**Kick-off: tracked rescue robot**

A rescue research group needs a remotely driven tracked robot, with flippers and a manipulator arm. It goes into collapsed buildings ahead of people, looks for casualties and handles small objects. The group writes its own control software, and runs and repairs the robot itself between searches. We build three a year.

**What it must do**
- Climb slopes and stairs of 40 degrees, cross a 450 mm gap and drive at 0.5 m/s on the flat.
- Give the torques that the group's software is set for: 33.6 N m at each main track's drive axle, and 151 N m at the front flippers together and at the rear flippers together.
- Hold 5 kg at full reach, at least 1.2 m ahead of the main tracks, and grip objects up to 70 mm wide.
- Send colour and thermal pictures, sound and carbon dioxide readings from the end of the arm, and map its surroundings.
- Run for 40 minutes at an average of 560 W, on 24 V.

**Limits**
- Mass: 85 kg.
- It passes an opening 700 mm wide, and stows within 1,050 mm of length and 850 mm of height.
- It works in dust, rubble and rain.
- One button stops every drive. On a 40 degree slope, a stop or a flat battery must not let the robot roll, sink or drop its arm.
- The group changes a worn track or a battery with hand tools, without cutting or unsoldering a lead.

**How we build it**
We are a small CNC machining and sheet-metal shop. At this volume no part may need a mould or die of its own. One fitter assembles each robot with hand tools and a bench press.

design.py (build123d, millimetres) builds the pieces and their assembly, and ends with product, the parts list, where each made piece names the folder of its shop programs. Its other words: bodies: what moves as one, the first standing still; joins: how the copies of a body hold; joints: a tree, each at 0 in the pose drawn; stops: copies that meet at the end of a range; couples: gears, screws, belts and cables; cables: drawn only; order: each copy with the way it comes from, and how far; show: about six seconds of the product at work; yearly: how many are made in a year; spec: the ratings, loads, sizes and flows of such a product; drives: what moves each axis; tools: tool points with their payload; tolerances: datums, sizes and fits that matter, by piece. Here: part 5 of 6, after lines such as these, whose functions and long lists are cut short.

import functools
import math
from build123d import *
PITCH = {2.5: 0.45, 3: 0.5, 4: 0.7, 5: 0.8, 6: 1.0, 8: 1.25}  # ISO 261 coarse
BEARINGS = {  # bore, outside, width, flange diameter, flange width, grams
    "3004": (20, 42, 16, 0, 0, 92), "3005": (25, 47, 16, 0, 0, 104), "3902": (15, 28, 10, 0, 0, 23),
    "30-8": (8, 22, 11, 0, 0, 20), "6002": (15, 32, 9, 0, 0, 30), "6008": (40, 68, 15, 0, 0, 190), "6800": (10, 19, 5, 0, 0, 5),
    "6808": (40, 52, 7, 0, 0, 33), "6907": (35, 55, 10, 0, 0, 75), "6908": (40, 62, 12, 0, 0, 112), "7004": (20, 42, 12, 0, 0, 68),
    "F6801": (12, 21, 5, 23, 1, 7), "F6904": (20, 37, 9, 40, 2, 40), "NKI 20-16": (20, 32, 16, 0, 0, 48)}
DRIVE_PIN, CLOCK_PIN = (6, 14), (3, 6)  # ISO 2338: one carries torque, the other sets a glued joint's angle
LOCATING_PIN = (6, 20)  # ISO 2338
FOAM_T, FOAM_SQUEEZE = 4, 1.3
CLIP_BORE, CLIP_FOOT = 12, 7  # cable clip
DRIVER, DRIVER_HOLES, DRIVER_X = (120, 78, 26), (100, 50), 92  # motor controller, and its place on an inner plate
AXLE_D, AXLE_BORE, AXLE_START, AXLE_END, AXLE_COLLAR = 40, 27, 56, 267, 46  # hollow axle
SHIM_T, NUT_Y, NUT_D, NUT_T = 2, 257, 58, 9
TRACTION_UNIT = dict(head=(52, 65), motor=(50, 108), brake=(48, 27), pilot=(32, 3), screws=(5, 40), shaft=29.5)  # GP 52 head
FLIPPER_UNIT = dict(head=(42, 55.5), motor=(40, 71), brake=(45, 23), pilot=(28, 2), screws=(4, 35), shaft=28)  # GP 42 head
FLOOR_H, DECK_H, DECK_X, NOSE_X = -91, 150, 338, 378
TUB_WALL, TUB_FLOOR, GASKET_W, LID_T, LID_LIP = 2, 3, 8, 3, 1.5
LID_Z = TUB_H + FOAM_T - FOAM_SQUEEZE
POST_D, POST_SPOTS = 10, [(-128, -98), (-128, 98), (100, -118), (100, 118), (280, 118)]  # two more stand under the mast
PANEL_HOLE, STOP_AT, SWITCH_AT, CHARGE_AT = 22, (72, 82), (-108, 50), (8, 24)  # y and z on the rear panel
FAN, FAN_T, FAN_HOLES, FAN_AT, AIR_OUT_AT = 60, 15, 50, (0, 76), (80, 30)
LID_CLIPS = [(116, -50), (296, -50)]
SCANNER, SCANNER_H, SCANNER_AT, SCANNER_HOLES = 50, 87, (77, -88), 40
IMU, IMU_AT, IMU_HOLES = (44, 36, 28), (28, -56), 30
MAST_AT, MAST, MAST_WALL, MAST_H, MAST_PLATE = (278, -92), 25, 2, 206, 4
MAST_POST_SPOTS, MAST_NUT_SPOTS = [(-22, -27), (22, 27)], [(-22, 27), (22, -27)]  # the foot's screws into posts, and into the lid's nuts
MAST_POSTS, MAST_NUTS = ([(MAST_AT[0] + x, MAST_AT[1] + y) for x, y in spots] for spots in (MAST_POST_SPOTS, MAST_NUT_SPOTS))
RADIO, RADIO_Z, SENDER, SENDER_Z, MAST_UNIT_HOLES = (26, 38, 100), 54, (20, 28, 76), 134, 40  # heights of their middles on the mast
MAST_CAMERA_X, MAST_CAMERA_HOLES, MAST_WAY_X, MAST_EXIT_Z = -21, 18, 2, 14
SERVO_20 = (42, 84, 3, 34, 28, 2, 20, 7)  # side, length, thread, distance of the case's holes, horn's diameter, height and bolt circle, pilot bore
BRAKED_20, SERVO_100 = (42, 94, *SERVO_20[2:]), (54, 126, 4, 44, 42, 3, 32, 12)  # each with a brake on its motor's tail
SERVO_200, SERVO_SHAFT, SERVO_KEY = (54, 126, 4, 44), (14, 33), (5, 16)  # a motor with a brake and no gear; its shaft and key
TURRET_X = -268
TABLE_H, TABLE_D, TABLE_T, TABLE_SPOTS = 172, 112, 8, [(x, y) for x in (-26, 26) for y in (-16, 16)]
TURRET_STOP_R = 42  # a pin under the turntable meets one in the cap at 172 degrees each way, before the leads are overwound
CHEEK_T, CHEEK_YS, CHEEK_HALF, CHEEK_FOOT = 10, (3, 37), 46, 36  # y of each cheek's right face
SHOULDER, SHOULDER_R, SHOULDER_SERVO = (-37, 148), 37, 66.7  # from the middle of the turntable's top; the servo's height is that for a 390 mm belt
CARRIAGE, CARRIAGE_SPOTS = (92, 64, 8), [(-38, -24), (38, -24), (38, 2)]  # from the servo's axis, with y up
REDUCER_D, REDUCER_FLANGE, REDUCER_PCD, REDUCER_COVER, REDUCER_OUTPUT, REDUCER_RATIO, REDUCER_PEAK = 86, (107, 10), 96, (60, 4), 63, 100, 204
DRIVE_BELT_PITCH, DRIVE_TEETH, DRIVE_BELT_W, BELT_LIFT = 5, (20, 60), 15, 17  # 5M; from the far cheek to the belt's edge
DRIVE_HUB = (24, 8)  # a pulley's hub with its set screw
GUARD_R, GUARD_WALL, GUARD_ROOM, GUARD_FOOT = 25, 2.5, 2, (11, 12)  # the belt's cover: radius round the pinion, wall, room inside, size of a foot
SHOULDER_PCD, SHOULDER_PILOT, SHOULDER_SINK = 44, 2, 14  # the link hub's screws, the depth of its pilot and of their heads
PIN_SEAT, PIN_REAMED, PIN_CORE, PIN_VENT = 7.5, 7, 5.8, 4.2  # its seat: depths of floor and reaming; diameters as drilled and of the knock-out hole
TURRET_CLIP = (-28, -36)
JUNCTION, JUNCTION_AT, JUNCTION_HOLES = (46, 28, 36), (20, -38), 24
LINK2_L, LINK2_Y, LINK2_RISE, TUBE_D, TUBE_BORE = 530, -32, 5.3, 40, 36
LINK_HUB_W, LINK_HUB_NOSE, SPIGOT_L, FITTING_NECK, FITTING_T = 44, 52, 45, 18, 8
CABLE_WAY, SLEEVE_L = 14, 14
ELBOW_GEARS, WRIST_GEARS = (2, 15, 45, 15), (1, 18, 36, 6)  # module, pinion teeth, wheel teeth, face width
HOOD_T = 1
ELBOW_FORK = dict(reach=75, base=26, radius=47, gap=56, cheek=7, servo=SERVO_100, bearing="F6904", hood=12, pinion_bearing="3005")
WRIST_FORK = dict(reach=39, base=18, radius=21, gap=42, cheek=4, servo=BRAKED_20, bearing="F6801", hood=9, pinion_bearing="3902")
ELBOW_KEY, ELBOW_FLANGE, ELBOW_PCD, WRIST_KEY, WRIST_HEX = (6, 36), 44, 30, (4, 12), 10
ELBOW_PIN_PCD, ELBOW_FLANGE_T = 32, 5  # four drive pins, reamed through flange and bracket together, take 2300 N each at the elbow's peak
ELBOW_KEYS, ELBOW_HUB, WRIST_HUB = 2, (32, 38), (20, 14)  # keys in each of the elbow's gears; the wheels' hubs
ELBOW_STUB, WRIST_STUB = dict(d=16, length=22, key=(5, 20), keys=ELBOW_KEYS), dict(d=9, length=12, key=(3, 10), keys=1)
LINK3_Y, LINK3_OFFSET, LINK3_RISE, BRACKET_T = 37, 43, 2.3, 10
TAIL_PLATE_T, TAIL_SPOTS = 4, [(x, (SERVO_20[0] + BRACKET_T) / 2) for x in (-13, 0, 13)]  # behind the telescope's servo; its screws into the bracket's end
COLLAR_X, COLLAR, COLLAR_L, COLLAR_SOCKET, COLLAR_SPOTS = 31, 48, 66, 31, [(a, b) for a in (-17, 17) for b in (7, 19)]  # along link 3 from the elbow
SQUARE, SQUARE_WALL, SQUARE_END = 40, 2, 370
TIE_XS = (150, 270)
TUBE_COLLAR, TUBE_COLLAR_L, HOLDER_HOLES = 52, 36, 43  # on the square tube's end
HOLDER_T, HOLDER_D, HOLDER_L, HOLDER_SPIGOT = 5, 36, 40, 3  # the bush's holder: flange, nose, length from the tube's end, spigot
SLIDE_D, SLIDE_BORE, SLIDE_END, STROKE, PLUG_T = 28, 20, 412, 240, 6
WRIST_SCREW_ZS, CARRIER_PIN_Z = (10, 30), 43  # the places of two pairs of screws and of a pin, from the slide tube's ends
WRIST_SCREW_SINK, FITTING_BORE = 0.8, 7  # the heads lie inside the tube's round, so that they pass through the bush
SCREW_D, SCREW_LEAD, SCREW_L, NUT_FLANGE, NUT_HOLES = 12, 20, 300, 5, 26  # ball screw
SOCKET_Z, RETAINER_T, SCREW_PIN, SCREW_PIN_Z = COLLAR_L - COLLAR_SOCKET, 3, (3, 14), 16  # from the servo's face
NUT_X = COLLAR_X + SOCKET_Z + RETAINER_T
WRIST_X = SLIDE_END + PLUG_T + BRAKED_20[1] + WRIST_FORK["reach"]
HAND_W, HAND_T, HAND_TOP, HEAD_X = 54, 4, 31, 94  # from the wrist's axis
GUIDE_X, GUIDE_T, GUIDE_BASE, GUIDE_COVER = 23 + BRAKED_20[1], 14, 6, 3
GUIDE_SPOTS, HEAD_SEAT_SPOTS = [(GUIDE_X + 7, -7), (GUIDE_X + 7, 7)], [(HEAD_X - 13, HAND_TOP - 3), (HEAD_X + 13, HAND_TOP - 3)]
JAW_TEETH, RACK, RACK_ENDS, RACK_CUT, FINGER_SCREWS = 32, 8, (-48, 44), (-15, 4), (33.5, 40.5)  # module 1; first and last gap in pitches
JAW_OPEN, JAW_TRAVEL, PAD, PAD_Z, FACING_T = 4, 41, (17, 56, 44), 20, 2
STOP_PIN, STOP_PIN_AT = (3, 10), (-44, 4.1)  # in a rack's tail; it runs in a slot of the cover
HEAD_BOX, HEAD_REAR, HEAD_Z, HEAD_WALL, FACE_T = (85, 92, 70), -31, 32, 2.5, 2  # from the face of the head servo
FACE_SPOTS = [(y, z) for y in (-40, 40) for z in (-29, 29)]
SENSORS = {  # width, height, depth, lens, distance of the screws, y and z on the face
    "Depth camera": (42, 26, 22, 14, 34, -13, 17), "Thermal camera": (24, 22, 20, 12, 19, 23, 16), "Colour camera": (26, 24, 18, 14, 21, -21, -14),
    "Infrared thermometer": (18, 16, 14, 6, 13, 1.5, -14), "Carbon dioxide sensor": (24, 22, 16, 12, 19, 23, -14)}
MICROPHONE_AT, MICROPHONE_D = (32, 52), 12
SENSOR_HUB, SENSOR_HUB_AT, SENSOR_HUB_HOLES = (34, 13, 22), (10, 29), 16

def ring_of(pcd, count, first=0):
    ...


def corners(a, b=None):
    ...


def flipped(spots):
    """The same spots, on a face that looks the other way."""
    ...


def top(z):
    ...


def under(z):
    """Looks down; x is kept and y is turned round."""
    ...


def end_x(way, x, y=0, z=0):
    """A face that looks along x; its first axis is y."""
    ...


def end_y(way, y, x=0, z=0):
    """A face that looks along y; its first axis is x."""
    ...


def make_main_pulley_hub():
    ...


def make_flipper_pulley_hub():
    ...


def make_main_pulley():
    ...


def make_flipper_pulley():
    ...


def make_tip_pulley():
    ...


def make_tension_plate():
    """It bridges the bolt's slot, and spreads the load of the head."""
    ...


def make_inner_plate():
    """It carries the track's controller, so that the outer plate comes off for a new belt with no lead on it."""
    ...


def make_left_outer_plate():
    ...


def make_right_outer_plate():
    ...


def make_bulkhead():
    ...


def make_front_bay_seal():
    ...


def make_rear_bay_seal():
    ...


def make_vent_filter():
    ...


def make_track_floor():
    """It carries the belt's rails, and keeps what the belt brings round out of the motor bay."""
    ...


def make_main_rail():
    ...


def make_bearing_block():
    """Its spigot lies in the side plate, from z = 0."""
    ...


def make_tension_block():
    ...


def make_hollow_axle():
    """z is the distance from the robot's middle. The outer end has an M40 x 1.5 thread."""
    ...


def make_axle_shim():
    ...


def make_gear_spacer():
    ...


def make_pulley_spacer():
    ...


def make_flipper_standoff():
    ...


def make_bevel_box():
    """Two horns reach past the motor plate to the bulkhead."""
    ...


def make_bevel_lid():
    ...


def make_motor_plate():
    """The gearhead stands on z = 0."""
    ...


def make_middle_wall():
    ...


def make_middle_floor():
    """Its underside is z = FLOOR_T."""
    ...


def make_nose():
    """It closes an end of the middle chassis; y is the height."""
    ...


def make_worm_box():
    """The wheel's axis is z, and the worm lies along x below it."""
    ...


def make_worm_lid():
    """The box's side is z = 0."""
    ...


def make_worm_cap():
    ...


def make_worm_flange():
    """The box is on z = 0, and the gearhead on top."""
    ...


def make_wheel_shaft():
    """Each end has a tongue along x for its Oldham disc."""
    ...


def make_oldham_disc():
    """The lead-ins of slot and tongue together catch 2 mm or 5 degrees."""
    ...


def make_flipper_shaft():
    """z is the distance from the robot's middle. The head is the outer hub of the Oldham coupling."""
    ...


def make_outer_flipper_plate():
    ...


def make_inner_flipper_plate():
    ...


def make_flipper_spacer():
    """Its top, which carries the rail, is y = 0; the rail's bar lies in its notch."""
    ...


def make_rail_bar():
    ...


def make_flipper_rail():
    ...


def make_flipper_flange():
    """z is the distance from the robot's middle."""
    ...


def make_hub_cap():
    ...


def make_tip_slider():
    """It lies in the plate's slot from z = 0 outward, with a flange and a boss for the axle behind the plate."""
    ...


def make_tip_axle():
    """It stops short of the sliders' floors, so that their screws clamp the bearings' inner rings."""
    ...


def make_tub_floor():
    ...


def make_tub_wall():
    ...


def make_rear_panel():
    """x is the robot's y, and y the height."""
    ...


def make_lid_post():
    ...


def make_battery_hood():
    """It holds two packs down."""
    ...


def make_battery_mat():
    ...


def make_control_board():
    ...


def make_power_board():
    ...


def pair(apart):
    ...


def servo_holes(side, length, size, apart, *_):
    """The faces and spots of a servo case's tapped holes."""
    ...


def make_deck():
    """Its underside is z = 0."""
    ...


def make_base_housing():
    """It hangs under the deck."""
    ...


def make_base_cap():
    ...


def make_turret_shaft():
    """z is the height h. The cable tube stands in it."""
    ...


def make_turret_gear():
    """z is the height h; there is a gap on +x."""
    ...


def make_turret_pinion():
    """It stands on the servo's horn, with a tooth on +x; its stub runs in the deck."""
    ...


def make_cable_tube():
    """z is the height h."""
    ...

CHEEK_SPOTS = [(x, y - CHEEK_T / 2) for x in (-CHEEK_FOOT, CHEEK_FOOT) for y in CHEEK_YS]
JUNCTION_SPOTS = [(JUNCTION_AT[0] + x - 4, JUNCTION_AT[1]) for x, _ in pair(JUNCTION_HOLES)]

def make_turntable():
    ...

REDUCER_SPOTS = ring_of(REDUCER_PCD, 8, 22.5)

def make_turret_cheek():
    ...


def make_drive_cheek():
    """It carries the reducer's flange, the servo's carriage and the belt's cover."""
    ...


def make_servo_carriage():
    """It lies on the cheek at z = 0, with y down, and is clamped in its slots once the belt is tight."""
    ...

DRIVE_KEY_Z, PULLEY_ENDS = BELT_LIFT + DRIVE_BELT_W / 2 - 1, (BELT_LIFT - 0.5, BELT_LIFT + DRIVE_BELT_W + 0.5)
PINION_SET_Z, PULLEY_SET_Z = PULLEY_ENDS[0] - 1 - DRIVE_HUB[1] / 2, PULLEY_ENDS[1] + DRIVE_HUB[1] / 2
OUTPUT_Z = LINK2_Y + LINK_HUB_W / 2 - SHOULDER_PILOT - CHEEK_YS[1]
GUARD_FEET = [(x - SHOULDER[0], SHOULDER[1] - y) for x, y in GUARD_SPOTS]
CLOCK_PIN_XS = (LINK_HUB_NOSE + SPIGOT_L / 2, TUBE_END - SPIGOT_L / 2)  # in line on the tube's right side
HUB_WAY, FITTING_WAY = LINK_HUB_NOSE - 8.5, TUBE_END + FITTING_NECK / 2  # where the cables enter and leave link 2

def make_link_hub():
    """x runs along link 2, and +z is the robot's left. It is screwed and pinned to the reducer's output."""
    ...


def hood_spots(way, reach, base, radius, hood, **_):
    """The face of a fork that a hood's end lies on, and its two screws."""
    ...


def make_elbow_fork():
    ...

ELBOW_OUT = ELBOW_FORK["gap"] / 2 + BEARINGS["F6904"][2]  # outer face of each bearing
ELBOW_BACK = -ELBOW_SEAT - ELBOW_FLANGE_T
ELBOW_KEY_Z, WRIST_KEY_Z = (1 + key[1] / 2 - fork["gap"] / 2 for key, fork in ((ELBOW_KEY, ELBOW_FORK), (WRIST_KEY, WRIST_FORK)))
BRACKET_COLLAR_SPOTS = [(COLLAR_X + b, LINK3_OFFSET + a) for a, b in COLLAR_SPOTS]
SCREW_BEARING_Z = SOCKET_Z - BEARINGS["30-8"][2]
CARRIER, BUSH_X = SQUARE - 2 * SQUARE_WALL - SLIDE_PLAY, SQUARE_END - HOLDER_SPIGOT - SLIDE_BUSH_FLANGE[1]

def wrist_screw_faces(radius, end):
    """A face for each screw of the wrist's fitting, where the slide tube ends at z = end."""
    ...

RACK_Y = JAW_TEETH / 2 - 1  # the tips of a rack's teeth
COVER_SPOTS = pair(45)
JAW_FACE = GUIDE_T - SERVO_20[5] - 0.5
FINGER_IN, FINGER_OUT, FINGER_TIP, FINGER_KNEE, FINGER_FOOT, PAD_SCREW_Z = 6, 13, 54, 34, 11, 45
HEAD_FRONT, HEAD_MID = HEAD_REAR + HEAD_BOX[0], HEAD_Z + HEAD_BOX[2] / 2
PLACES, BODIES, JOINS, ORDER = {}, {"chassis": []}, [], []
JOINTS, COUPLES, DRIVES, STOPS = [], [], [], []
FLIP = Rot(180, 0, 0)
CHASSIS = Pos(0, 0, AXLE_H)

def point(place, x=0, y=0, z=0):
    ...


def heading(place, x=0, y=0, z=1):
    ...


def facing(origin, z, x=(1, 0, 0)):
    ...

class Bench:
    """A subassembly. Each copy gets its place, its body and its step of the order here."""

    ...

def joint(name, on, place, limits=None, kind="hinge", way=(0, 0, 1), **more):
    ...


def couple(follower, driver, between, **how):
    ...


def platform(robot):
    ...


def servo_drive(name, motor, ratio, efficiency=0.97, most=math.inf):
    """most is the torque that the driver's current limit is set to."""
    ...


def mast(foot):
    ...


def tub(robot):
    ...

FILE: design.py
def close_tub(robot):
    """The lid is slid in from the left, under the folded arm; its leads are then plugged in outside."""
    cover, lid = Bench("lid", "chassis"), CHASSIS * Pos(0, 0, DECK_H + LID_Z)
    sheet = cover.put("Lid", lid)
    cover.put_all("Small clinch nut", [lid * Pos(*spot) * FLIP for spot in MAST_NUTS], press=sheet)
    cover.put_all("Cable clip", [lid * Pos(*spot, LID_T) for spot in LID_CLIPS], travel=30)
    cover.screws("Countersunk", 4, 8, lid * FLIP, flipped(LID_CLIPS))
    cover.put("Lid gasket", lid * Pos(0, 0, -FOAM_T), [0, 0, -1], 20, glue=sheet)
    for piece, spot, apart in (("Laser scanner", SCANNER_AT, SCANNER_HOLES), ("Inertial unit", IMU_AT, IMU_HOLES)):
        cover.put(piece, lid * Pos(*spot, LID_T), travel=40)
        cover.screws("Cap", 3, 8, lid * Pos(*spot) * FLIP, pair(apart))
    foot = lid * Pos(*MAST_AT, LID_T)
    cover.take(mast(foot), heading(lid), 60)
    cover.screws("Cap", 4, 10, foot * Pos(0, 0, MAST_PLATE), MAST_NUT_SPOTS)
    robot.take(cover, path=[[0, 0, 8], [0, -320, 0]])
    robot.screws("Button", 4, 10, lid * Pos(0, 0, LID_T), POST_SPOTS)
    robot.screws("Cap", 4, 16, foot * Pos(0, 0, MAST_PLATE), MAST_POST_SPOTS)


def bevel_input(piece, mesh, fork, stub, body, turning, turn):
    """A fork with its pinion and servo. mesh is the joint's place, with x toward the servo and the wheel behind -z."""
    servo, (size, pcd), name = fork["servo"], (fork["servo"][2], fork["servo"][6]), turning.split()[0].capitalize()
    apex = mesh * facing((0, 0, 0), (-1, 0, 0), (0, 0, -1))
    face = apex * Pos(0, 0, -fork["reach"])
    bench, drive, horn, thick = Bench(f"{turning} group", body), Bench(f"{turning} servo", body), face * Rot(0, 0, turn) * Pos(0, 0, servo[5]), size + 1
    housing = bench.put(f"{name} fork", mesh * Rot(0, 0, 180))
    ring = bench.bearing(fork["pinion_bearing"], face * Pos(0, 0, fork["base"] - BEARINGS[fork["pinion_bearing"]][2]), housing, turning, travel=100)
    pinion = bench.put(f"{name} pinion", apex * Rot(0, 0, turn), travel=100, body=turning, press=ring)
    motor = drive.servo(piece, face * Rot(0, 0, -90), turning, face * Rot(0, 0, turn))
    drive.put(f"{name} stub", horn, travel=20, body=turning)
    drive.screws("Countersunk", size, 2 * size + 4, horn * Pos(0, 0, thick), ring_of(pcd, 4), turning)
    for k in range(stub["keys"]):
        drive.key(horn * Rot(0, 0, 360 * k / stub["keys"]), stub["d"], stub["key"], thick + stub["length"] / 2, turning)
    bench.take(drive, heading(face * FLIP), 60)
    bench.screws("Cap", size, fork["base"] + 2 * size + 1, face * Pos(0, 0, fork["base"]), corners(servo[3]))
    joint(turning, body, face)
    return bench, face, motor, pinion, housing


def close_fork(bench, piece, place, fork, body):
    bench.put(piece, place, heading(place, 1, 0, 0), 100, body)
    for way in (-1, 1):
        face, spots = hood_spots(way, **fork)
        bench.screws("Cap", 2.5, 4, place * face.offset(HOOD_T).location, spots, body)


def gripper(hand):
    """The jaw servo turns a pinion between two racks."""
    guide, opening = hand * facing((GUIDE_X, 0, 0), (1, 0, 0), (0, 0, -1)), math.degrees(2 / JAW_TEETH)  # degrees of the pinion to a millimetre
    bench, wheel = Bench("gripper", "wrist"), guide * Rot(0, 0, -JAW_OPEN * opening)
    motor = bench.servo("Braked servo 20 W", guide * Rot(0, 0, -90), "jaws", wheel)
    bench.put("Jaw guide", guide, travel=30)
    bench.screws("Cap", 3, 8, guide * Pos(0, 0, 2.5), corners(SERVO_20[3]))
    pinion = bench.put("Jaw pinion", wheel * Pos(0, 0, SERVO_20[5]), travel=30, body="jaws")
    bench.screws("Countersunk", 3, 16, wheel * Pos(0, 0, SERVO_20[5] + JAW_FACE), ring_of(SERVO_20[6], 4), "jaws")
    joint("jaws", "wrist", guide * FLIP, [-JAW_OPEN * opening, (JAW_TRAVEL - JAW_OPEN) * opening])
    jaws = {f"{side} jaw": guide * Rot(0, 0, turn) * Pos(JAW_OPEN, 0) for side, turn in (("left", 0), ("right", 180))}
    pins = {}
    for name, jaw in jaws.items():
        slider, place = Bench(f"{name} rack", name), jaw * Pos(0, JAW_TEETH / 2, GUIDE_BASE + 0.05)
        rack = slider.put("Jaw rack", place)
        pins[name] = slider.put("Stop pin", place * Pos(*STOP_PIN_AT, 0.5), travel=20, press=rack)
        bench.take(slider, heading(jaw), 30)
        joint(name, "wrist", jaw * Pos(0, JAW_TEETH / 2, GUIDE_BASE), [-JAW_OPEN, JAW_TRAVEL - JAW_OPEN], "slide", (1, 0, 0))
        couple(name, "jaws", [rack, pinion], ratio=1 / opening)
    cover = bench.put("Jaw cover", guide * Pos(0, 0, GUIDE_T), travel=20)
    STOPS.extend({"joint": name, "at": JAW_TRAVEL - JAW_OPEN, "between": [pin, cover]} for name, pin in pins.items())
    bench.screws("Countersunk", 3, 8, guide * Pos(0, 0, GUIDE_T + GUIDE_COVER), COVER_SPOTS)
    for name, jaw in jaws.items():
        tip = Bench(name, name)
        tip.put("Finger", jaw * Pos(0, RACK_Y + RACK) * Rot(90, 0, 0))
        pad = tip.put("Jaw pad", jaw, travel=50)
        tip.screws("Countersunk", 3, 10, jaw * end_x(-1, FACING_T, RACK_Y + RACK / 2, PAD_SCREW_Z).location)
        tip.put("Jaw facing", jaw * end_x(-1, FACING_T, z=PAD_Z + PAD[2] / 2).location, travel=20, glue=pad)
        bench.take(tip, heading(jaw), 70)
        bench.screws("Cap", 3, 16, jaw * Pos(0, RACK_Y + RACK / 2, GUIDE_T - 0.05 + FINGER_FOOT), [(x, 0) for x in FINGER_SCREWS], name)
    servo_drive("jaws", motor, 1, 1)
    return bench


def sensor_head(hand):
    seat = hand * facing((HEAD_X, HAND_TOP, 0), (0, 1, 0))
    head = seat * Pos(0, 0, SERVO_20[5])
    bench, face, front = Bench("sensor head", "head"), Bench("face", "head"), head * end_x(1, HEAD_FRONT, z=HEAD_MID).location
    motor = bench.servo("Servo 20 W", head * FLIP, "wrist")
    bench.put("Head seat", seat, heading(seat * FLIP), 20, "wrist")
    bench.screws("Countersunk", 3, 12, seat * Pos(0, 0, -6) * FLIP, ring_of(SERVO_20[6], 4), "wrist")
    box = bench.put("Sensor box", head, travel=80)
    bench.screws("Cap", 3, 20, head * Pos(0, 0, HEAD_Z + HEAD_BOX[2] - 3), corners(SERVO_20[3]))
    bench.put("Sensor hub", head * Pos(*SENSOR_HUB_AT, HEAD_Z + HEAD_WALL), heading(front), 80)
    bench.screws("Cap", 3, 8, head * Pos(*SENSOR_HUB_AT, HEAD_Z) * FLIP, pair(SENSOR_HUB_HOLES))
    bench.put_all("Insert", [front * Pos(*spot) for spot in FACE_SPOTS], press=box)
    bench.put("Microphone", head * end_y(1, HEAD_BOX[1] / 2, MICROPHONE_AT[0], HEAD_Z + MICROPHONE_AT[1]).location, travel=30, glue=box)
    face.put("Face plate", head * Rot(90, 0, 0))
    for name, (*_, apart, y, z) in SENSORS.items():
        face.put(name, front * Pos(y, z), heading(front * FLIP), 60)
        face.screws("Cap", 2.5, 6, front * Pos(y, z, FACE_T), pair(apart))
    bench.take(face, heading(front), 60)
    bench.screws("Button", 3, 6, front * Pos(0, 0, FACE_T), FACE_SPOTS)
    joint("head", "wrist", head, [-170, 170])
    servo_drive("head", motor, 1, 1)
    return bench


def wrist(hand):
    """hand has x forward from the wrist's axis, and y up."""
    mesh, ratio = hand * Rot(0, 0, 180), WRIST_GEARS[2] / WRIST_GEARS[1]
    joint("wrist", "telescope", hand, [-90, 90], after={"elbow": 30})
    bench, face, motor, pinion, fork = bevel_input("Braked servo 20 W", mesh, WRIST_FORK, WRIST_STUB, "telescope", "wrist pinion", 0)
    back = face * Rot(0, 0, -90) * Pos(0, 0, -BRAKED_20[1]) * FLIP
    bench.put("Wrist fitting", back, travel=20)
    bench.screws("Cap", 3, 12, back * Pos(0, 0, PLUG_T), corners(SERVO_20[3]))
    wheel = bench.put("Wrist wheel", mesh, heading(face), 60, "wrist")
    shaft = Bench("wrist shaft", "wrist")
    shaft.put("Wrist shaft", mesh)
    shaft.key(mesh, BEARINGS["F6801"][0], WRIST_KEY, WRIST_KEY_Z)
    bench.take(shaft, heading(mesh * FLIP), 80)
    bench.put("Wrist spacer", mesh * Pos(0, 0, WRIST_HUB[1] - WRIST_FORK["gap"] / 2), travel=60, body="wrist")
    sides = (hand, hand * FLIP)
    for side in sides:
        bench.bearing("F6801", side * Pos(0, 0, HAND_W / 2 - 1) * FLIP, fork, "wrist", heading(side))
        bench.put("Wrist shim", side * Pos(0, 0, HAND_W / 2 - 1), travel=20, body="wrist")
    close_fork(bench, "Wrist hood", hand, WRIST_FORK, "telescope")
    for side, z in zip(sides, (HAND_W / 2, -HAND_W / 2 - HAND_T)):
        bench.put("Hand plate", hand * Pos(0, 0, z), heading(side), 20, "wrist")
        bench.put("Wide washer", side * Pos(0, 0, HAND_W / 2 + HAND_T), travel=20, body="wrist")
        bench.screws("Button", 5, 8, side * Pos(0, 0, HAND_W / 2 + HAND_T + 1.2), body="wrist")
    bench.take(gripper(hand), heading(hand, 1, 0, 0), 120)
    bench.take(sensor_head(hand), heading(hand, 0, 1, 0), 60)
    for side, up in zip(sides, (1, -1)):
        bench.screws("Cap", 3, 10, side * Pos(0, 0, HAND_W / 2 + HAND_T), [(x, up * y) for x, y in GUIDE_SPOTS + HEAD_SEAT_SPOTS], "wrist")
    couple("wrist pinion", "wrist", [pinion, wheel], ratio=-ratio)
    servo_drive("wrist", motor, ratio)
    return bench


def forearm(link):
    """Link 3 with its telescope. link has x forward from the elbow, and y up."""
    axis, bracket = link * end_x(1, COLLAR_X, LINK3_OFFSET).location, link * Pos(0, 0, -SERVO_20[0] / 2 - BRACKET_T)
    bench, drive, collar, slide = Bench("forearm", "elbow"), Bench("telescope servo", "elbow"), Bench("collar", "elbow"), Bench("slide", "telescope")
    along, nut = heading(axis), axis * Pos(0, 0, NUT_X - COLLAR_X)
    joint("telescope", "elbow", nut, [0, STROKE], "slide")
    joint("ball screw", "elbow", axis)
    plate = bench.put("Forearm bracket", bracket)
    motor, tail = drive.servo("Braked servo 20 W", axis, "ball screw"), axis * Pos(0, 0, -BRAKED_20[1]) * FLIP
    hub = drive.put("Screw hub", axis * Pos(0, 0, SERVO_20[5]), travel=20, body="ball screw")
    drive.screws("Cap", 3, 10, axis * Pos(0, 0, SERVO_20[5] + 4), ring_of(SERVO_20[6], 4), "ball screw")
    drive.put("Tail plate", tail, travel=20)
    drive.screws("Countersunk", 3, 10, tail * Pos(0, 0, TAIL_PLATE_T), corners(BRAKED_20[3]))
    bench.take(drive, heading(bracket), 40)
    bench.screws("Countersunk", 3, 10, tail * Pos(0, 0, TAIL_PLATE_T), TAIL_SPOTS)
    block = collar.put("Forearm collar", axis)
    collar.bearing("30-8", axis * Pos(0, 0, SCREW_BEARING_Z), block, "ball screw")
    retainer = collar.put("Bearing retainer", axis * Pos(0, 0, SOCKET_Z), travel=60)
    collar.screws("Countersunk", 3, 8, nut, corners(NUT_HOLES), travel=50)
    bench.take(collar, along, 60)
    bench.screws("Countersunk", 5, 16, bracket * FLIP, flipped(BRACKET_COLLAR_SPOTS))
    screw = [slide.add("Ball screw", axis, "ball screw"), slide.add("Ball nut", nut)]
    slide.step(screw, None, 0)
    carrier = slide.put("Nut carrier", nut * Pos(0, 0, NUT_FLANGE))
    slide.screws("Countersunk", 3, 12, nut * FLIP, corners(NUT_HOLES))
    slide.put("Slide tube", nut * Pos(0, 0, NUT_FLANGE), glue=carrier)
    slide.put("Clock pin", nut * end_y(1, (CARRIER - 1) / 2 - CLOCK_PIN[1], z=NUT_FLANGE + CARRIER_PIN_Z).location, travel=20, press=carrier)
    bench.take(slide, along, 80)
    bench.put("Cross pin", axis * end_x(1, -SCREW_PIN[1] / 2, z=SCREW_PIN_Z).location, travel=50, body="ball screw", press=hub)
    square = bench.put("Forearm tube", axis * Pos(0, 0, SOCKET_Z), travel=400, glue=block)
    mouth, holder = axis * Pos(0, 0, SQUARE_END - COLLAR_X), Bench("bush in its holder", "elbow")
    bench.put("Tube collar", mouth, travel=100, glue=square)
    bush = holder.put("Slide bush", mouth, heading(mouth * FLIP), 60, press=holder.put("Bush holder", mouth))
    bench.take(holder, along, 60)
    bench.screws("Cap", 3, 12, mouth * Pos(0, 0, HOLDER_T), corners(HOLDER_HOLES))
    bench.put_all("Cable tie", [axis * Pos(0, 0, x - COLLAR_X) for x in TIE_XS], tie=square)
    bench.steps[-1] = {"put": bench.steps[-1]["put"], "in_place": "tied"}
    bench.take(wrist(HAND), along, 50)
    for face in wrist_screw_faces(SLIDE_D / 2 - WRIST_SCREW_SINK, SLIDE_END - COLLAR_X):
        bench.screws("Countersunk", 4, 10, axis * face.location, body="telescope")
    couple("ball screw", "telescope", screw, ratio=-360 / SCREW_LEAD, unit=True)
    STOPS.extend([{"joint": "telescope", "at": 0, "between": [screw[1], retainer]}, {"joint": "telescope", "at": STROKE, "between": [carrier, bush]}])
    # Hand and payload, hanging straight down, put 0.2 N m on the servo, whose brake holds them.
    servo_drive("telescope", motor, 360 / SCREW_LEAD, 0.9 * math.radians(1000))
    return bench, plate


def upper_arm(link):
    """Link 2 with the elbow and all beyond it. link has x from the shoulder to the elbow, and z to the robot's left."""
    fork_place, ratio, fold = link * Pos(LINK2_L, 0), ELBOW_GEARS[2] / ELBOW_GEARS[1], LINK2_RISE + LINK3_RISE
    mesh = fork_place * Rot(0, 0, 180)
    shaft = mesh * Rot(0, 0, -fold)
    joint("elbow", "shoulder", shaft * FLIP, [0, 190])
    bench = Bench("arm", "shoulder")
    hub = bench.put("Link hub", link)
    # The pins go in while the bare hub lies flat on the anvil, so that nothing is pressed through the reducer's bearing.
    bench.put_all("Shoulder drive pin", [link * Pos(*spot, SHOULDER_PILOT + PIN_SEAT - LINK_HUB_W / 2) * FLIP for spot in pair(SHOULDER_PCD)], press=hub)
    bench.put("Cable sleeve", link * end_y(-1, -SLEEVE_L, HUB_WAY).location, travel=30, press=hub)
    tube = bench.put("Upper tube", link * end_x(1, LINK_HUB_NOSE).location, travel=60, glue=hub)
    elbow, face, motor, pinion, fork = bevel_input("Servo 100 W", mesh, ELBOW_FORK, ELBOW_STUB, "shoulder", "elbow pinion", fold * ratio)
    back = face * Rot(0, 0, -90) * Pos(0, 0, -SERVO_100[1]) * FLIP
    fitting = elbow.put("Elbow fitting", back, travel=20, glue=tube)
    elbow.screws("Cap", 4, 16, back * Pos(0, 0, FITTING_T), corners(SERVO_100[3]))
    elbow.put("Cable sleeve", link * end_y(-1, -SLEEVE_L, FITTING_WAY).location, travel=30, press=fitting)
    bench.take(elbow, heading(face), 60)
    for x, spigot in zip(CLOCK_PIN_XS, (hub, fitting)):
        bench.put("Clock pin", link * Pos(x, 0, -TUBE_D / 2), heading(link * FLIP), 20, press=spigot)
    wheel = bench.put("Elbow wheel", shaft, heading(face), 110, "elbow")
    (fore, bracket), inward = forearm(LINK3), heading(shaft)
    flange = fore.put("Elbow shaft", shaft, heading(shaft * FLIP), 110)
    fore.screws("Countersunk", 5, 14, shaft * Pos(0, 0, ELBOW_BACK) * FLIP, ring_of(ELBOW_PCD, 4, 45))
    pins = fore.put_all("Drive pin", [shaft * Pos(*spot, ELBOW_BACK) for spot in ring_of(ELBOW_PIN_PCD, 4)], heading(shaft * FLIP), press=flange)
    JOINS.extend([pin, bracket, "press"] for pin in pins)
    fore.put("Elbow shim", shaft * Pos(0, 0, -ELBOW_OUT - 1), travel=90)
    fore.bearing("F6904", shaft * Pos(0, 0, -ELBOW_OUT), fork, "elbow", inward, "shoulder", 90)
    for k in range(ELBOW_KEYS):
        fore.key(shaft * Rot(0, 0, 360 * k / ELBOW_KEYS), BEARINGS["F6904"][0], ELBOW_KEY, ELBOW_KEY_Z)
    bench.take(fore, heading(shaft * FLIP), 100)
    bench.put("Elbow spacer", shaft * Pos(0, 0, ELBOW_HUB[1] - ELBOW_FORK["gap"] / 2), travel=60, body="elbow")
    bench.bearing("F6904", shaft * Pos(0, 0, ELBOW_OUT) * FLIP, fork, "elbow", inward)
    bench.put("End washer", shaft * Pos(0, 0, ELBOW_OUT), travel=20, body="elbow")
    bench.screws("Countersunk", 6, 16, shaft * Pos(0, 0, ELBOW_OUT + 5), body="elbow")
    close_fork(bench, "Elbow hood", fork_place, ELBOW_FORK, "shoulder")
    couple("elbow pinion", "elbow", [pinion, wheel], ratio=ratio)
    servo_drive("elbow", motor, ratio)
    return bench


TABLE = CHASSIS * Pos(TURRET_X, 0, TABLE_H + TABLE_T)
LINK2 = TABLE * facing((SHOULDER[0], LINK2_Y, SHOULDER[1]), (0, -1, 0)) * Rot(0, 0, LINK2_RISE)
LINK3 = LINK2 * Pos(LINK2_L, 0) * Rot(0, 0, 180 - LINK2_RISE - LINK3_RISE) * FLIP * Pos(0, 0, LINK3_Y - LINK2_Y)
HAND = LINK3 * Pos(WRIST_X, LINK3_OFFSET)

def turret(robot):
    bench, (near, far) = Bench("turret group", "turret"), (TABLE * facing((0, y, 0), (0, -1, 0)) for y in CHEEK_YS)
    under_table = TABLE * Pos(0, 0, -TABLE_T)
    table = bench.put("Turntable", under_table)
    bench.put("Drive pin", TABLE * Pos(0, TURRET_STOP_R, -DRIVE_PIN[1]), travel=30, press=table)
    bench.put("Turret grommet", TABLE, travel=20, press=table)
    for piece, place in (("Turret cheek", near), ("Drive cheek", far)):
        bench.put(piece, place, [0, 0, 1], 60)
    bench.screws("Countersunk", 5, 20, under_table * FLIP, flipped(CHEEK_SPOTS))
    bench.put("Junction box", TABLE * Pos(*JUNCTION_AT), travel=60)
    bench.screws("Countersunk", 3, 16, under_table * FLIP, flipped(JUNCTION_SPOTS))
    bench.put("Cable clip", TABLE * Pos(*TURRET_CLIP), travel=30)
    bench.screws("Countersunk", 4, 12, under_table * Pos(*TURRET_CLIP) * FLIP)
    robot.take(bench, [0, 0, 1], 60)
    robot.screws("Cap", 5, 14, TABLE, TABLE_SPOTS, "turret")
    plug = near * Pos(CARRIAGE_SPOTS[0][0], SHOULDER_SERVO + CARRIAGE_SPOTS[0][1], CHEEK_T)
    robot.put("Power plug", plug, travel=100, body="turret")
    robot.screws("Cap", 5, 10, plug * Pos(0, 0, 3), body="turret")
    shoulder(robot, far)
    robot.take(upper_arm(LINK2), path=[heading(LINK2, 0, 0, DRIVE_PIN[1] / 2 + SHOULDER_PILOT + 1), [0, 0, 200]])
    robot.screws("Cap", 8, 40, LINK2 * Pos(0, 0, LINK_HUB_W / 2 - SHOULDER_SINK), ring_of(SHOULDER_PCD, 4, 45), "shoulder")


def shoulder(robot, cheek):
    """The belt lies on the fast side: it pulls with 40 N, and the reducer behind it carries the arm."""
    case, servo, output = cheek * Pos(*SHOULDER) * FLIP, cheek * Pos(0, SHOULDER_SERVO) * FLIP, LINK2 * Pos(0, 0, LINK2_Y - CHEEK_YS[1]) * FLIP
    unit, drive, right, hub = Bench("reducer", "turret"), Bench("shoulder servo", "turret"), heading(case), -DRIVE_HUB[0] / 2
    joint("shoulder", "turret", LINK2, [0, 190], after={"elbow": 180})
    joint("shoulder input", "turret", case * FLIP)
    joint("shoulder pinion", "turret", servo * FLIP)
    gearing = [unit.add("Shoulder reducer input", case, "shoulder input"), unit.add("Shoulder reducer output", output, "shoulder")]
    unit.step([unit.add("Shoulder reducer", case), *gearing], None, 0)
    unit.key(case, SERVO_SHAFT[0], SERVO_KEY, DRIVE_KEY_Z, "shoulder input")
    robot.take(unit, right, 80)
    robot.screws("Cap", 5, 20, case * Pos(0, 0, REDUCER_FLANGE[1]), REDUCER_SPOTS, "turret")
    motor = [drive.add("Servo 200 W", servo), drive.add("Servo 200 W shaft", servo, "shoulder pinion")]
    drive.step(motor, None, 0)
    drive.put("Servo carriage", servo, travel=50)
    drive.screws("Countersunk", 4, 16, servo * Pos(0, 0, CARRIAGE[2]), corners(SERVO_200[3]))
    drive.key(servo, SERVO_SHAFT[0], SERVO_KEY, DRIVE_KEY_Z, "shoulder pinion")
    pinion = drive.put("Shoulder pinion", servo, travel=50, body="shoulder pinion")
    drive.screws("Set", 4, 5, servo * end_x(-1, hub, z=PINION_SET_Z).location, body="shoulder pinion")
    robot.take(drive, right, 160)
    robot.screws("Cap", 5, 16, servo * Pos(0, 0, CARRIAGE[2]), flipped(CARRIAGE_SPOTS), "turret")
    run = cheek * Pos(*SHOULDER, -BELT_LIFT - DRIVE_BELT_W) * Rot(0, 0, math.degrees(math.atan2(SHOULDER_SERVO - SHOULDER[1], -SHOULDER[0])))
    belt = robot.put("Shoulder belt", run, body="turret", path=[heading(run, 0, 0, -0.2), heading(run, 16, 0, 0), heading(run, 0, 0, -60)])
    pulley = robot.put("Shoulder pulley", case, travel=60, body="shoulder input")
    robot.screws("Set", 4, 5, case * end_x(-1, hub, z=PULLEY_SET_Z).location, body="shoulder input")
    robot.put("Belt cover", case, travel=60, body="turret")
    robot.screws("Cap", 4, 20, case * Pos(0, 0, GUARD_FOOT[1]), GUARD_FEET, "turret", 40)
    couple("shoulder input", "shoulder", gearing, ratio=-REDUCER_RATIO, unit=True)
    couple("shoulder pinion", "shoulder input", [pinion, pulley], belt=belt)
    servo_drive("shoulder", motor, REDUCER_RATIO * DRIVE_TEETH[1] / DRIVE_TEETH[0], 0.7, REDUCER_PEAK)


# ================================================================ pieces
ALLOY, HARD_ALLOY, SHEET, STEEL, STAINLESS = "aluminium 6061-T6", "aluminium 7075-T6", "aluminium 5052-H32", "steel C45", "stainless steel 303"
DARK, GREY, PALE, BLACK, TAN, LILAC, WHITE = "#4b4745 paint", "#7c807e paint", "aluminium", "#1c1c1e paint", "#b99a86 paint", "#cfd0dc paint", "#e6e6e8 paint"
SHAFT_STEEL = ("alloy steel 42CrMo4", "blackened steel")  # bought quenched and tempered
BLACK_ANODISED, RUBBER = "#2c2c2e aluminium", ("rubber NBR", "black rubber")
MADE = {  # material, finish
    "Main pulley": ("PA6", "black plastic"), "Flipper pulley": ("PA6", "black plastic"), "Tip pulley": ("PA6", "black plastic"),
    "Main pulley hub": (ALLOY, PALE), "Flipper pulley hub": (ALLOY, PALE), "Bearing retainer": (ALLOY, PALE),
    "Tension plate": (STEEL, "blackened steel"), "Front bay seal": RUBBER, "Rear bay seal": RUBBER, "Vent filter": ("foam", "black rubber"),
    "Inner plate": (ALLOY, DARK), "Left outer plate": (ALLOY, DARK), "Right outer plate": (ALLOY, DARK), "Bulkhead": (ALLOY, PALE), "Track floor": (ALLOY, PALE),
    "Main rail": ("HDPE", "white plastic"), "Bearing block": (ALLOY, DARK), "Tension block": (ALLOY, DARK), "Hollow axle": (HARD_ALLOY, PALE),
    "Axle shim": (ALLOY, PALE), "Gear spacer": (ALLOY, PALE), "Pulley spacer": (ALLOY, PALE), "Flipper standoff": (ALLOY, PALE),
    "Bevel box": (ALLOY, PALE), "Bevel lid": (ALLOY, PALE), "Motor plate": (ALLOY, PALE),
    "Middle wall": (ALLOY, GREY), "Middle floor": (ALLOY, GREY), "Deck": (ALLOY, GREY), "Nose": (SHEET, GREY),
    "Worm box": (ALLOY, PALE), "Worm lid": (ALLOY, PALE), "Worm cap": (ALLOY, PALE), "Worm flange": (ALLOY, PALE),
    "Wheel shaft": SHAFT_STEEL, "Oldham disc": SHAFT_STEEL,
    "Flipper shaft": ("cold-heading steel C10C", "blackened steel"),
    "Outer flipper plate": (ALLOY, DARK), "Inner flipper plate": (ALLOY, DARK), "Flipper spacer": (ALLOY, PALE), "Flipper rail": ("HDPE", "white plastic"),
    "Rail bar": (ALLOY, PALE), "Flipper flange": (HARD_ALLOY, PALE), "Hub cap": (ALLOY, TAN), "Tip slider": (ALLOY, "#5d5652 paint"),
    "Tip axle": (STAINLESS, "stainless steel"),
    "Tub floor": (SHEET, LILAC), "Tub wall": (SHEET, LILAC), "Rear panel": (SHEET, LILAC), "Lid": (SHEET, WHITE), "Lid gasket": ("foam", "black rubber"),
    "Lid post": (ALLOY, PALE),
    "Battery hood": ("PA12", "white plastic"), "Battery mat": ("foam", "black rubber"), "Control board": ("FR4", "green plastic"),
    "Power board": ("FR4", "green plastic"),
    "Mast tube": ("aluminium 6063-T6", WHITE), "Mast foot": (ALLOY, WHITE), "Mast top": (ALLOY, WHITE), "Antenna collar": (ALLOY, WHITE),
    "Base housing": (ALLOY, PALE), "Base cap": (ALLOY, PALE), "Turret shaft": (HARD_ALLOY, PALE), "Turret gear": (HARD_ALLOY, PALE),
    "Turret pinion": (STEEL, "blackened steel"), "Turntable": (ALLOY, PALE),
    "Cable tube": ("aluminium 6063-T6", PALE), "Turret cheek": (ALLOY, PALE), "Drive cheek": (ALLOY, PALE), "Servo carriage": (ALLOY, PALE),
    "Elbow spacer": (ALLOY, PALE), "Wrist spacer": (ALLOY, PALE), "End washer": (ALLOY, BLACK_ANODISED), "Link hub": (ALLOY, PALE),
    "Elbow fitting": (ALLOY, BLACK), "Elbow fork": (ALLOY, BLACK), "Elbow hood": (SHEET, BLACK), "Elbow stub": SHAFT_STEEL, "Elbow shaft": SHAFT_STEEL,
    "Forearm bracket": (ALLOY, BLACK), "Tail plate": (ALLOY, BLACK), "Forearm collar": (ALLOY, PALE), "Screw hub": (STAINLESS, "stainless steel"), "Nut carrier": (ALLOY, PALE),
    "Slide tube": (ALLOY, PALE), "Tube collar": (ALLOY, TAN), "Bush holder": (ALLOY, PALE),
    "Slide bush": ("ABS", "#a8917c plastic"), "Wrist fitting": (ALLOY, PALE), "Wrist fork": (ALLOY, PALE), "Wrist hood": (SHEET, PALE), "Wrist stub": SHAFT_STEEL,
    "Wrist shaft": (STAINLESS, "stainless steel"), "Hand plate": (ALLOY, PALE), "Head seat": (ALLOY, PALE), "Jaw guide": (ALLOY, BLACK_ANODISED),
    "Jaw cover": (ALLOY, BLACK),
    "Jaw pinion": (HARD_ALLOY, PALE), "Jaw rack": (STEEL, "blackened steel"), "Finger": (HARD_ALLOY, PALE), "Jaw pad": ("PA12", "#d9b520 paint"),
    "Jaw facing": RUBBER,
    "Sensor box": ("PA12", BLACK), "Face plate": (SHEET, PALE),
    "Inlet cowl": ("PA12", "white plastic"), "Outlet cowl": ("PA12", "white plastic"), "Inlet filter": ("foam", "black rubber"),
    "Outlet filter": ("foam", "black rubber"), "Belt cover": ("PA12", "#c4c5c8 plastic"), "Flipper post": (ALLOY, PALE),
}


def holes(size, face, spots, depth):
    """The tapped holes of a bought unit."""
    return [{"male": False, "d": size, "pitch": PITCH[size], "from": point(face.location, *spot), "to": point(face.location, *spot, -depth)} for spot in spots]


def bought(name, grams, finish, material="steel", threads=None):
    return {"bought": name, "grams": grams, "finish": finish, "material": material, **({"threads": threads} if threads else {})}


def case_threads(servo):
    return [hole for face, spots in servo_holes(*servo) for hole in holes(servo[2], face, spots, 2.5 * servo[2])]


def panel_thread(male, start, end):
    return {"male": male, "d": PANEL_HOLE, "pitch": 1.5, "from": [0, 0, start], "to": [0, 0, end]}


TRACTION = "gearmotor: brushed DC motor 24 V 200 W 5680 rpm, planetary gearbox 26:1, spring-applied brake 0.8 N m, optical encoder"
FLIPPING = "gearmotor: brushed DC motor 24 V 150 W 6040 rpm, planetary gearbox 43:1, spring-applied brake 0.4 N m, multi-turn absolute encoder"
REDUCER = "strain wave reducer unit size 25, 100:1, with input shaft and cross-roller output bearing"
SERVO = "servo actuator 24 V {} W: motor, {}cycloidal gearbox, multi-turn absolute encoder, driver, RS485"
SERVO_MOTOR = "servo motor 24 V 200 W 3000 rpm, with spring-applied brake 1.3 N m, multi-turn absolute encoder, driver, RS485"
SERVOS = {"Servo 20 W": (SERVO.format(20, ""), SERVO_20, 324, 16), "Braked servo 20 W": (SERVO.format(20, "spring-applied brake, "), BRAKED_20, 384, 16),
          "Servo 100 W": (SERVO.format(100, "spring-applied brake, "), SERVO_100, 863, 39)}  # name, sizes, grams of case and horn
BOUGHT = {
    "Main belt": bought("endless T20 timing belt 1800 x 124 with cleats, steel-corded polyurethane", 2450, "#3a3534 rubber", "TPU"),
    "Flipper belt": bought("endless T20 timing belt 1220 x 66 with cleats, steel-corded polyurethane", 880, "#3a3534 rubber", "TPU"),
    "Traction motor": bought(TRACTION, 2060, "black paint", threads=holes(5, top(0), ring_of(TRACTION_UNIT["screws"][1], 4), 10)),
    "Traction motor shaft": bought(TRACTION, 43, "steel"),
    "Flipper motor": bought(FLIPPING, 1050, "steel", threads=holes(4, top(0), ring_of(FLIPPER_UNIT["screws"][1], 4), 10)),
    "Flipper motor shaft": bought(FLIPPING, 42, "steel"),
    "Traction wheel": bought("bevel gear module 2, 60 teeth, hardened", 690, "steel"),
    "Traction pinion": bought("bevel pinion module 2, 15 teeth, hardened, with its hub ground to 20", 100, "steel"),
    "Worm": bought("worm shaft module 3.15, single start, case-hardened and ground, for 63 mm centres", 455, "steel"),
    "Worm wheel": bought("worm wheel module 3.15, 30 teeth, throated and hobbed, centrifugally cast CuSn12Ni, for 63 mm centres", 1000, "bronze", "phosphor bronze"),
    "Motor controller": bought("DC servo controller 24 V 15 A, 30 A peak, CANopen, with brake output", 260, "black paint", "aluminium 6061-T6",
        holes(4, under(0), corners(*DRIVER_HOLES), 8)),
    "Axle bush": bought("flanged plain bearing bush 25 x 28 x 21.5, PTFE-lined bronze", 26, "bronze", "phosphor bronze"),
    "Lock nut": bought("lock nut KM8 M40x1.5, self-locking", 85, "steel", threads=[{"male": False, "d": AXLE_D, "pitch": 1.5, "from": [0, 0, NUT_T], "to": [0, 0, 0]}]),
    "Clinch nut": {"bought": "CLINCH M6"}, "Small clinch nut": {"bought": "CLINCH M4"},
    "Cap screw M4x30": {"bought": "ISO4762 M4x30", "finish": "blackened steel"},  # the tension bolts
    "Dowel": {"bought": "ISO2338 6x10"}, "Cross pin": bought("hardened dowel pin ISO 8734 {} m6 x {}".format(*SCREW_PIN), 0.8, "steel"),
    **{f"{name} pin": {"bought": "ISO2338 {}x{}".format(*size)} for name, size in (("Drive", DRIVE_PIN), ("Clock", CLOCK_PIN), ("Locating", LOCATING_PIN), ("Stop", STOP_PIN))},
    "Shoulder drive pin": bought("stepped locating pin, hardened and ground: shank 6 p6 x 7, nose 5.95 x 7", 3, "steel"),
    "Board standoff": {"bought": "STANDOFF M3x11"}, "Insert": {"bought": "INSERT M3x4"}, "Wide washer": bought("wide washer ISO 7093 M5", 1.4, "zinc steel"),
    "Pinion shim": bought("shim ring DIN 988 30 x 42 x 1", 5.3, "steel"),
    "Elbow shim": bought("shim ring DIN 988 20 x 28 x 1", 2.3, "steel"), "Wrist shim": bought("shim ring DIN 988 12 x 18 x 1", 1.1, "steel"),
    "Thrust bearing housing washer": bought("thrust ball bearing 51102, 15 x 28 x 9", 14, "steel"),
    "Thrust bearing shaft washer": bought("thrust ball bearing 51102, 15 x 28 x 9", 9, "steel"),
    "Battery pack": bought("lithium-polymer battery pack 12 V 10 Ah 100 A, with protection, balancer and thermistor", 700, "#2a4d8f plastic", "PVC"),
    "Computer": bought("fanless industrial computer 12 V 25 W, with Ethernet, USB and serial ports", 560, "aluminium", ALLOY),
    "Converter": bought("DC-DC converter 24 V to 12 V 8 A, short-circuit proof", 120, "aluminium", ALLOY),
    "Contactor": bought("contactor 100 A, coil 24 V 3 W", 170, "black plastic", "PA6"), "Main fuse": bought("fuse 60 A in its holder", 35, "black plastic", "PA6"),
    "Logic fuse": bought("fuse 10 A in its holder", 14, "black plastic", "PA6"), "Charge fuse": bought("fuse 25 A in its holder", 14, "black plastic", "PA6"),
    "Battery plug": bought("XT90 plug and panel socket, 90 A", 22, "#d9a020 plastic", "PA6"),
    "Terminal block": bought("terminal block 12 V 10 A, with five fused outlets and a breakout socket for USB and video", 30, "black plastic", "PA6"),
    "Charge socket": bought("charging socket 22 mm, two-pole, keyed, 30 A, with cap", 24, "black plastic", "PA6", [panel_thread(True, 0, -12)]),
    "Stop button": bought("emergency stop button 22 mm, latching, 24 V 3 A", 45, "#c0281e plastic", "PA6", [panel_thread(True, 0, -14)]),
    "Main switch": bought("battery switch 22 mm, 24 V 100 A", 30, "black plastic", "PA6", [panel_thread(True, 0, -12)]),
    "Lid plug": bought("bayonet plug and panel socket 22 mm, 12 shielded ways, 3 A, keyed, IP67, with a potted right-angle boot", 34, "black plastic", "PA6",
        [panel_thread(True, 0, -12)]),
    "Panel nut": bought("panel nut M22x1.5", 2, "black plastic", "PA6", [panel_thread(False, 0, 5)]),
    "Fan": bought("fan 60 x 15, 24 V 1.5 W", 28, "black plastic", "PBT-GF30", holes(4, under(0), corners(FAN_HOLES), FAN_T)),
    "Laser scanner": bought("laser scanner 270 degrees, 12 V 4 W, USB", 200, "black plastic", "PC", holes(3, under(0), pair(SCANNER_HOLES), 8)),
    "Inertial unit": bought("inertial measurement unit 5 V 0.5 W, USB", 55, "#d8d4cc paint", ALLOY, holes(3, under(0), pair(IMU_HOLES), 9)),
    "Access point": bought("wireless access point 5 GHz, 12 V 6 W, two Ethernet ports", 110, "white plastic", "ABS", holes(4, under(0), pair(MAST_UNIT_HOLES), 9)),
    "Video transmitter": bought("video server 12 V 5 W, three analogue inputs, Ethernet output", 55, "black paint", ALLOY,
        holes(4, under(0), pair(MAST_UNIT_HOLES), 9)),
    "Antenna": bought("omnidirectional antenna 5 GHz with N socket", 110, "white plastic", "PC",
        [{"male": True, "d": 15.8, "pitch": 1.058, "from": [0, 0, 0], "to": [0, 0, -14]}]),
    "Antenna nut": bought("nut 5/8-24 for an N socket", 4, "nickel", "brass C360", [{"male": False, "d": 15.8, "pitch": 1.058, "from": [0, 0, 0], "to": [0, 0, 4]}]),
    "Mast camera": bought("analogue camera 12 V 1 W", 38, "black plastic", "ABS", holes(3, under(0), [(0, y) for y, _ in pair(MAST_CAMERA_HOLES)], 9)),
    **{piece: bought(name, grams, "black paint", ALLOY, case_threads(servo)) for piece, (name, servo, grams, _) in SERVOS.items()},
    **{f"{piece} horn": bought(name, grams, "aluminium", ALLOY, holes(servo[2], top(servo[5]), ring_of(servo[6], 4), 2.25 * servo[2] + 0.5))
       for piece, (name, servo, _, grams) in SERVOS.items()},
    "Servo 200 W": bought(SERVO_MOTOR, 1150, "black paint", ALLOY, case_threads(SERVO_200)), "Servo 200 W shaft": bought(SERVO_MOTOR, 50, "steel"),
    "Shoulder reducer": bought(REDUCER, 980, "aluminium", ALLOY), "Shoulder reducer input": bought(REDUCER, 80, "steel"),
    "Shoulder reducer output": bought(REDUCER, 440, "steel", threads=holes(8, under(OUTPUT_Z), ring_of(SHOULDER_PCD, 4, 45), 16)),
    "Shoulder pinion": bought("timing pulley 5M, 20 teeth, 15 wide, flanged", 31, "aluminium", ALLOY,
        holes(4, end_x(-1, -DRIVE_HUB[0] / 2, z=PINION_SET_Z), [(0, 0)], 5)),
    "Shoulder pulley": bought("timing pulley 5M, 60 teeth, 15 wide", 146, "aluminium", ALLOY, holes(4, end_x(-1, -DRIVE_HUB[0] / 2, z=PULLEY_SET_Z), [(0, 0)], 5)),
    "Shoulder belt": bought("timing belt 5M 390 x 15, glass-corded polyurethane", 17, "black rubber", "TPU"),
    "Upper tube": bought("carbon fibre tube 40 x 36 x 251", 93, "#1c1c1e plastic", "carbon fibre"),
    "Forearm tube": bought("square carbon fibre tube 40 x 2 x 304", 136, "#2a2828 plastic", "carbon fibre"),
    "Elbow pinion": bought("bevel pinion module 2, 15 teeth, case-hardened, with its hub ground to 25", 106, "steel"),
    "Elbow wheel": bought("bevel gear module 2, 45 teeth, case-hardened", 410, "steel"),
    "Wrist pinion": bought("bevel pinion module 1, 18 teeth, case-hardened, with its hub ground to 15", 24, "steel"),
    "Wrist wheel": bought("bevel gear module 1, 36 teeth, case-hardened", 38, "steel"),
    "Ball screw": bought("ball screw 12 x 20, 300 long, with flanged nut", 255, "steel"),
    "Ball nut": bought("ball screw 12 x 20, 300 long, with flanged nut", 115, "steel"),
    "Junction box": bought("servo bus hub 24 V 25 A, RS485, with three fused outlets and a pair of through sockets for the head's lead", 50, "#2b2426 plastic", "ABS",
        holes(3, under(0), [(x - 4, y) for x, y in pair(JUNCTION_HOLES)], 9)),
    "Power plug": bought("XT60 plug and panel socket, 60 A", 16, "#d9a020 plastic", "PA6"),
    **{name: bought(f"{name.lower()} {rating}", grams, "black plastic", "ABS", holes(2.5, top(0), pair(SENSORS[name][4]), 6))
       for name, rating, grams in zip(SENSORS, ("5 V 2 W, USB", "12 V 1 W, analogue", "12 V 1 W, analogue", "5 V 0.1 W, serial", "5 V 0.5 W, serial"),
           (34, 20, 16, 5, 8))},
    "Grommet": bought("rubber sealing grommet 3 x 12 for a 4 mm plate", 0.9, "black rubber", "rubber EPDM"),
    "Blanking plug": bought("rubber blanking plug for a 9 mm hole", 0.4, "#d8d8da rubber", "rubber EPDM"),
    "Turret grommet": bought("split rubber sealing grommet for a 28 mm bore, with ways of 6, 4 and 4", 5, "black rubber", "rubber EPDM"),
    "Cable sleeve": bought("rubber cable bush 11 x 14 x 14", 1, "black rubber", "rubber EPDM"),
    "Edge grommet": bought("rubber edge grommet for a 100 x 30 slot in 3 mm sheet", 5, "black rubber", "rubber EPDM"),
    "Cable clip": bought("reclosable cable clip 12, with an M4 insert", 3, "black plastic", "PA6", holes(4, under(0), [(0, 0)], CLIP_FOOT - 1)),
    "Cable tie": {**bought("cable tie 3.6 x 200", 0.9, "black plastic", "PA6"), "flexible": True},
    "Sensor hub": bought("sensor hub 12 V to 5 V 2 A: USB, serial, audio and video", 14, "black plastic", "ABS", holes(3, under(0), pair(SENSOR_HUB_HOLES), 9)),
    "Microphone": bought("panel microphone 5 V", 3, "#b0242c plastic", "ABS"),
}
PLANNED = {"Hollow axle": [{"male": True, "d": AXLE_D, "pitch": 1.5, "from": [0, 0, AXLE_END], "to": [0, 0, NUT_Y - 1]}]}
SCREW_STANDARD = {"Cap": "ISO4762", "Countersunk": "ISO10642", "Button": "ISO7380", "Set": "ISO4026"}
STOCK_BEARINGS = ("6002", "6800")


def entry(name):
    words = name.split()
    if name in MADE:
        return {"folder": "_".join(words).lower(), "material": MADE[name][0], "finish": MADE[name][1], **({"threads": PLANNED[name]} if name in PLANNED else {})}
    if name in BOUGHT:
        return BOUGHT[name]
    if words[0] == "Key":
        return {"bought": f"parallel key DIN 6885 A {words[1]}", "material": "steel C45", "finish": "steel"}
    if words[0] == "Bearing":
        code = " ".join(words[1:-2])
        bore, outside, width, _, _, grams = BEARINGS[code]
        kind = {"3": "double-row angular contact ball bearing", "7": "angular contact ball bearing", "F": "flanged ball bearing", "N": "needle bearing"}.get(code[0],
            "ball bearing")
        return {"bought": f"BEARING {code}"} if code in STOCK_BEARINGS else bought(f"{kind} {code}, sealed, {bore} x {outside} x {width}",
            round(grams * (0.7 if words[-2] == "outer" else 0.3), 1), "steel")
    return {"bought": f"{SCREW_STANDARD[words[0]]} {words[2]}"}


def placed(name, piece):
    return [place * piece for place in PLACES[name]]


robot = Bench("robot", "chassis")
platform(robot)
tub(robot)
turret(robot)
close_tub(robot)

if __name__ == "__main__":
    assembly = Compound(children=[
        *placed("Middle floor", make_middle_floor()),  # Middle floor
        *placed("Worm box", make_worm_box()),  # Worm box
        *placed("Wheel shaft", make_wheel_shaft()),  # Wheel shaft
        *placed("Worm lid", make_worm_lid()),  # Worm lid
        *placed("Worm cap", make_worm_cap()),  # Worm cap
        *placed("Worm flange", make_worm_flange()),  # Worm flange
        *placed("Middle wall", make_middle_wall()),  # Middle wall
        *placed("Deck", make_deck()),  # Deck
        *placed("Base cap", make_base_cap()),  # Base cap
        *placed("Turret shaft", make_turret_shaft()),  # Turret shaft
        *placed("Turret gear", make_turret_gear()),  # Turret gear
        *placed("Base housing", make_base_housing()),  # Base housing
        *placed("Cable tube", make_cable_tube()),  # Cable tube
        *placed("Turret pinion", make_turret_pinion()),  # Turret pinion
        *placed("Nose", make_nose()),  # Nose
        *placed("Hollow axle", make_hollow_axle()),  # Hollow axle
        *placed("Bearing block", make_bearing_block()),  # Bearing block
        *placed("Axle shim", make_axle_shim()),  # Axle shim
        *placed("Main pulley hub", make_main_pulley_hub()),  # Main pulley hub
        *placed("Main pulley", make_main_pulley()),  # Main pulley
        *placed("Bevel box", make_bevel_box()),  # Bevel box
        *placed("Gear spacer", make_gear_spacer()),  # Gear spacer
        *placed("Bevel lid", make_bevel_lid()),  # Bevel lid
        *placed("Motor plate", make_motor_plate()),  # Motor plate
        *placed("Tension block", make_tension_block()),  # Tension block
        *placed("Tension plate", make_tension_plate()),  # Tension plate
        *placed("Pulley spacer", make_pulley_spacer()),  # Pulley spacer
        *placed("Bulkhead", make_bulkhead()),  # Bulkhead
        *placed("Front bay seal", make_front_bay_seal()),  # Front bay seal
        *placed("Inner plate", make_inner_plate()),  # Inner plate
        *placed("Rear bay seal", make_rear_bay_seal()),  # Rear bay seal
        *placed("Track floor", make_track_floor()),  # Track floor
        *placed("Main rail", make_main_rail()),  # Main rail
        *placed("Left outer plate", make_left_outer_plate()),  # Left outer plate
        *placed("Vent filter", make_vent_filter()),  # Vent filter
        *placed("Flipper shaft", make_flipper_shaft()),  # Flipper shaft
        *placed("Oldham disc", make_oldham_disc()),  # Oldham disc
        *placed("Inner flipper plate", make_inner_flipper_plate()),  # Inner flipper plate
        *placed("Flipper spacer", make_flipper_spacer()),  # Flipper spacer
        *placed("Rail bar", make_rail_bar()),  # Rail bar
        *placed("Flipper rail", make_flipper_rail()),  # Flipper rail
        *placed("Tip pulley", make_tip_pulley()),  # Tip pulley
        *placed("Tip axle", make_tip_axle()),  # Tip axle
        *placed("Tip slider", make_tip_slider()),  # Tip slider
        *placed("Flipper standoff", make_flipper_standoff()),  # Flipper standoff
        *placed("Flipper pulley hub", make_flipper_pulley_hub()),  # Flipper pulley hub
        *placed("Flipper pulley", make_flipper_pulley()),  # Flipper pulley
        *placed("Flipper flange", make_flipper_flange()),  # Flipper flange
        *placed("Outer flipper plate", make_outer_flipper_plate()),  # Outer flipper plate
        *placed("Hub cap", make_hub_cap()),  # Hub cap
        *placed("Right outer plate", make_right_outer_plate()),  # Right outer plate
        *placed("Tub floor", make_tub_floor()),  # Tub floor
        *placed("Tub wall", make_tub_wall()),  # Tub wall
        *placed("Rear panel", make_rear_panel()),  # Rear panel
        *placed("Lid post", make_lid_post()),  # Lid post
        *placed("Control board", make_control_board()),  # Control board
        *placed("Power board", make_power_board()),  # Power board
        *placed("Battery mat", make_battery_mat()),  # Battery mat
        *placed("Battery hood", make_battery_hood()),  # Battery hood
        *placed("Turntable", make_turntable()),  # Turntable
        *placed("Turret cheek", make_turret_cheek()),  # Turret cheek
        *placed("Drive cheek", make_drive_cheek()),  # Drive cheek
        *placed("Servo carriage", make_servo_carriage()),  # Servo carriage
        *placed("Link hub", make_link_hub()),  # Link hub
        *placed("Elbow fork", make_elbow_fork()),  # Elbow fork
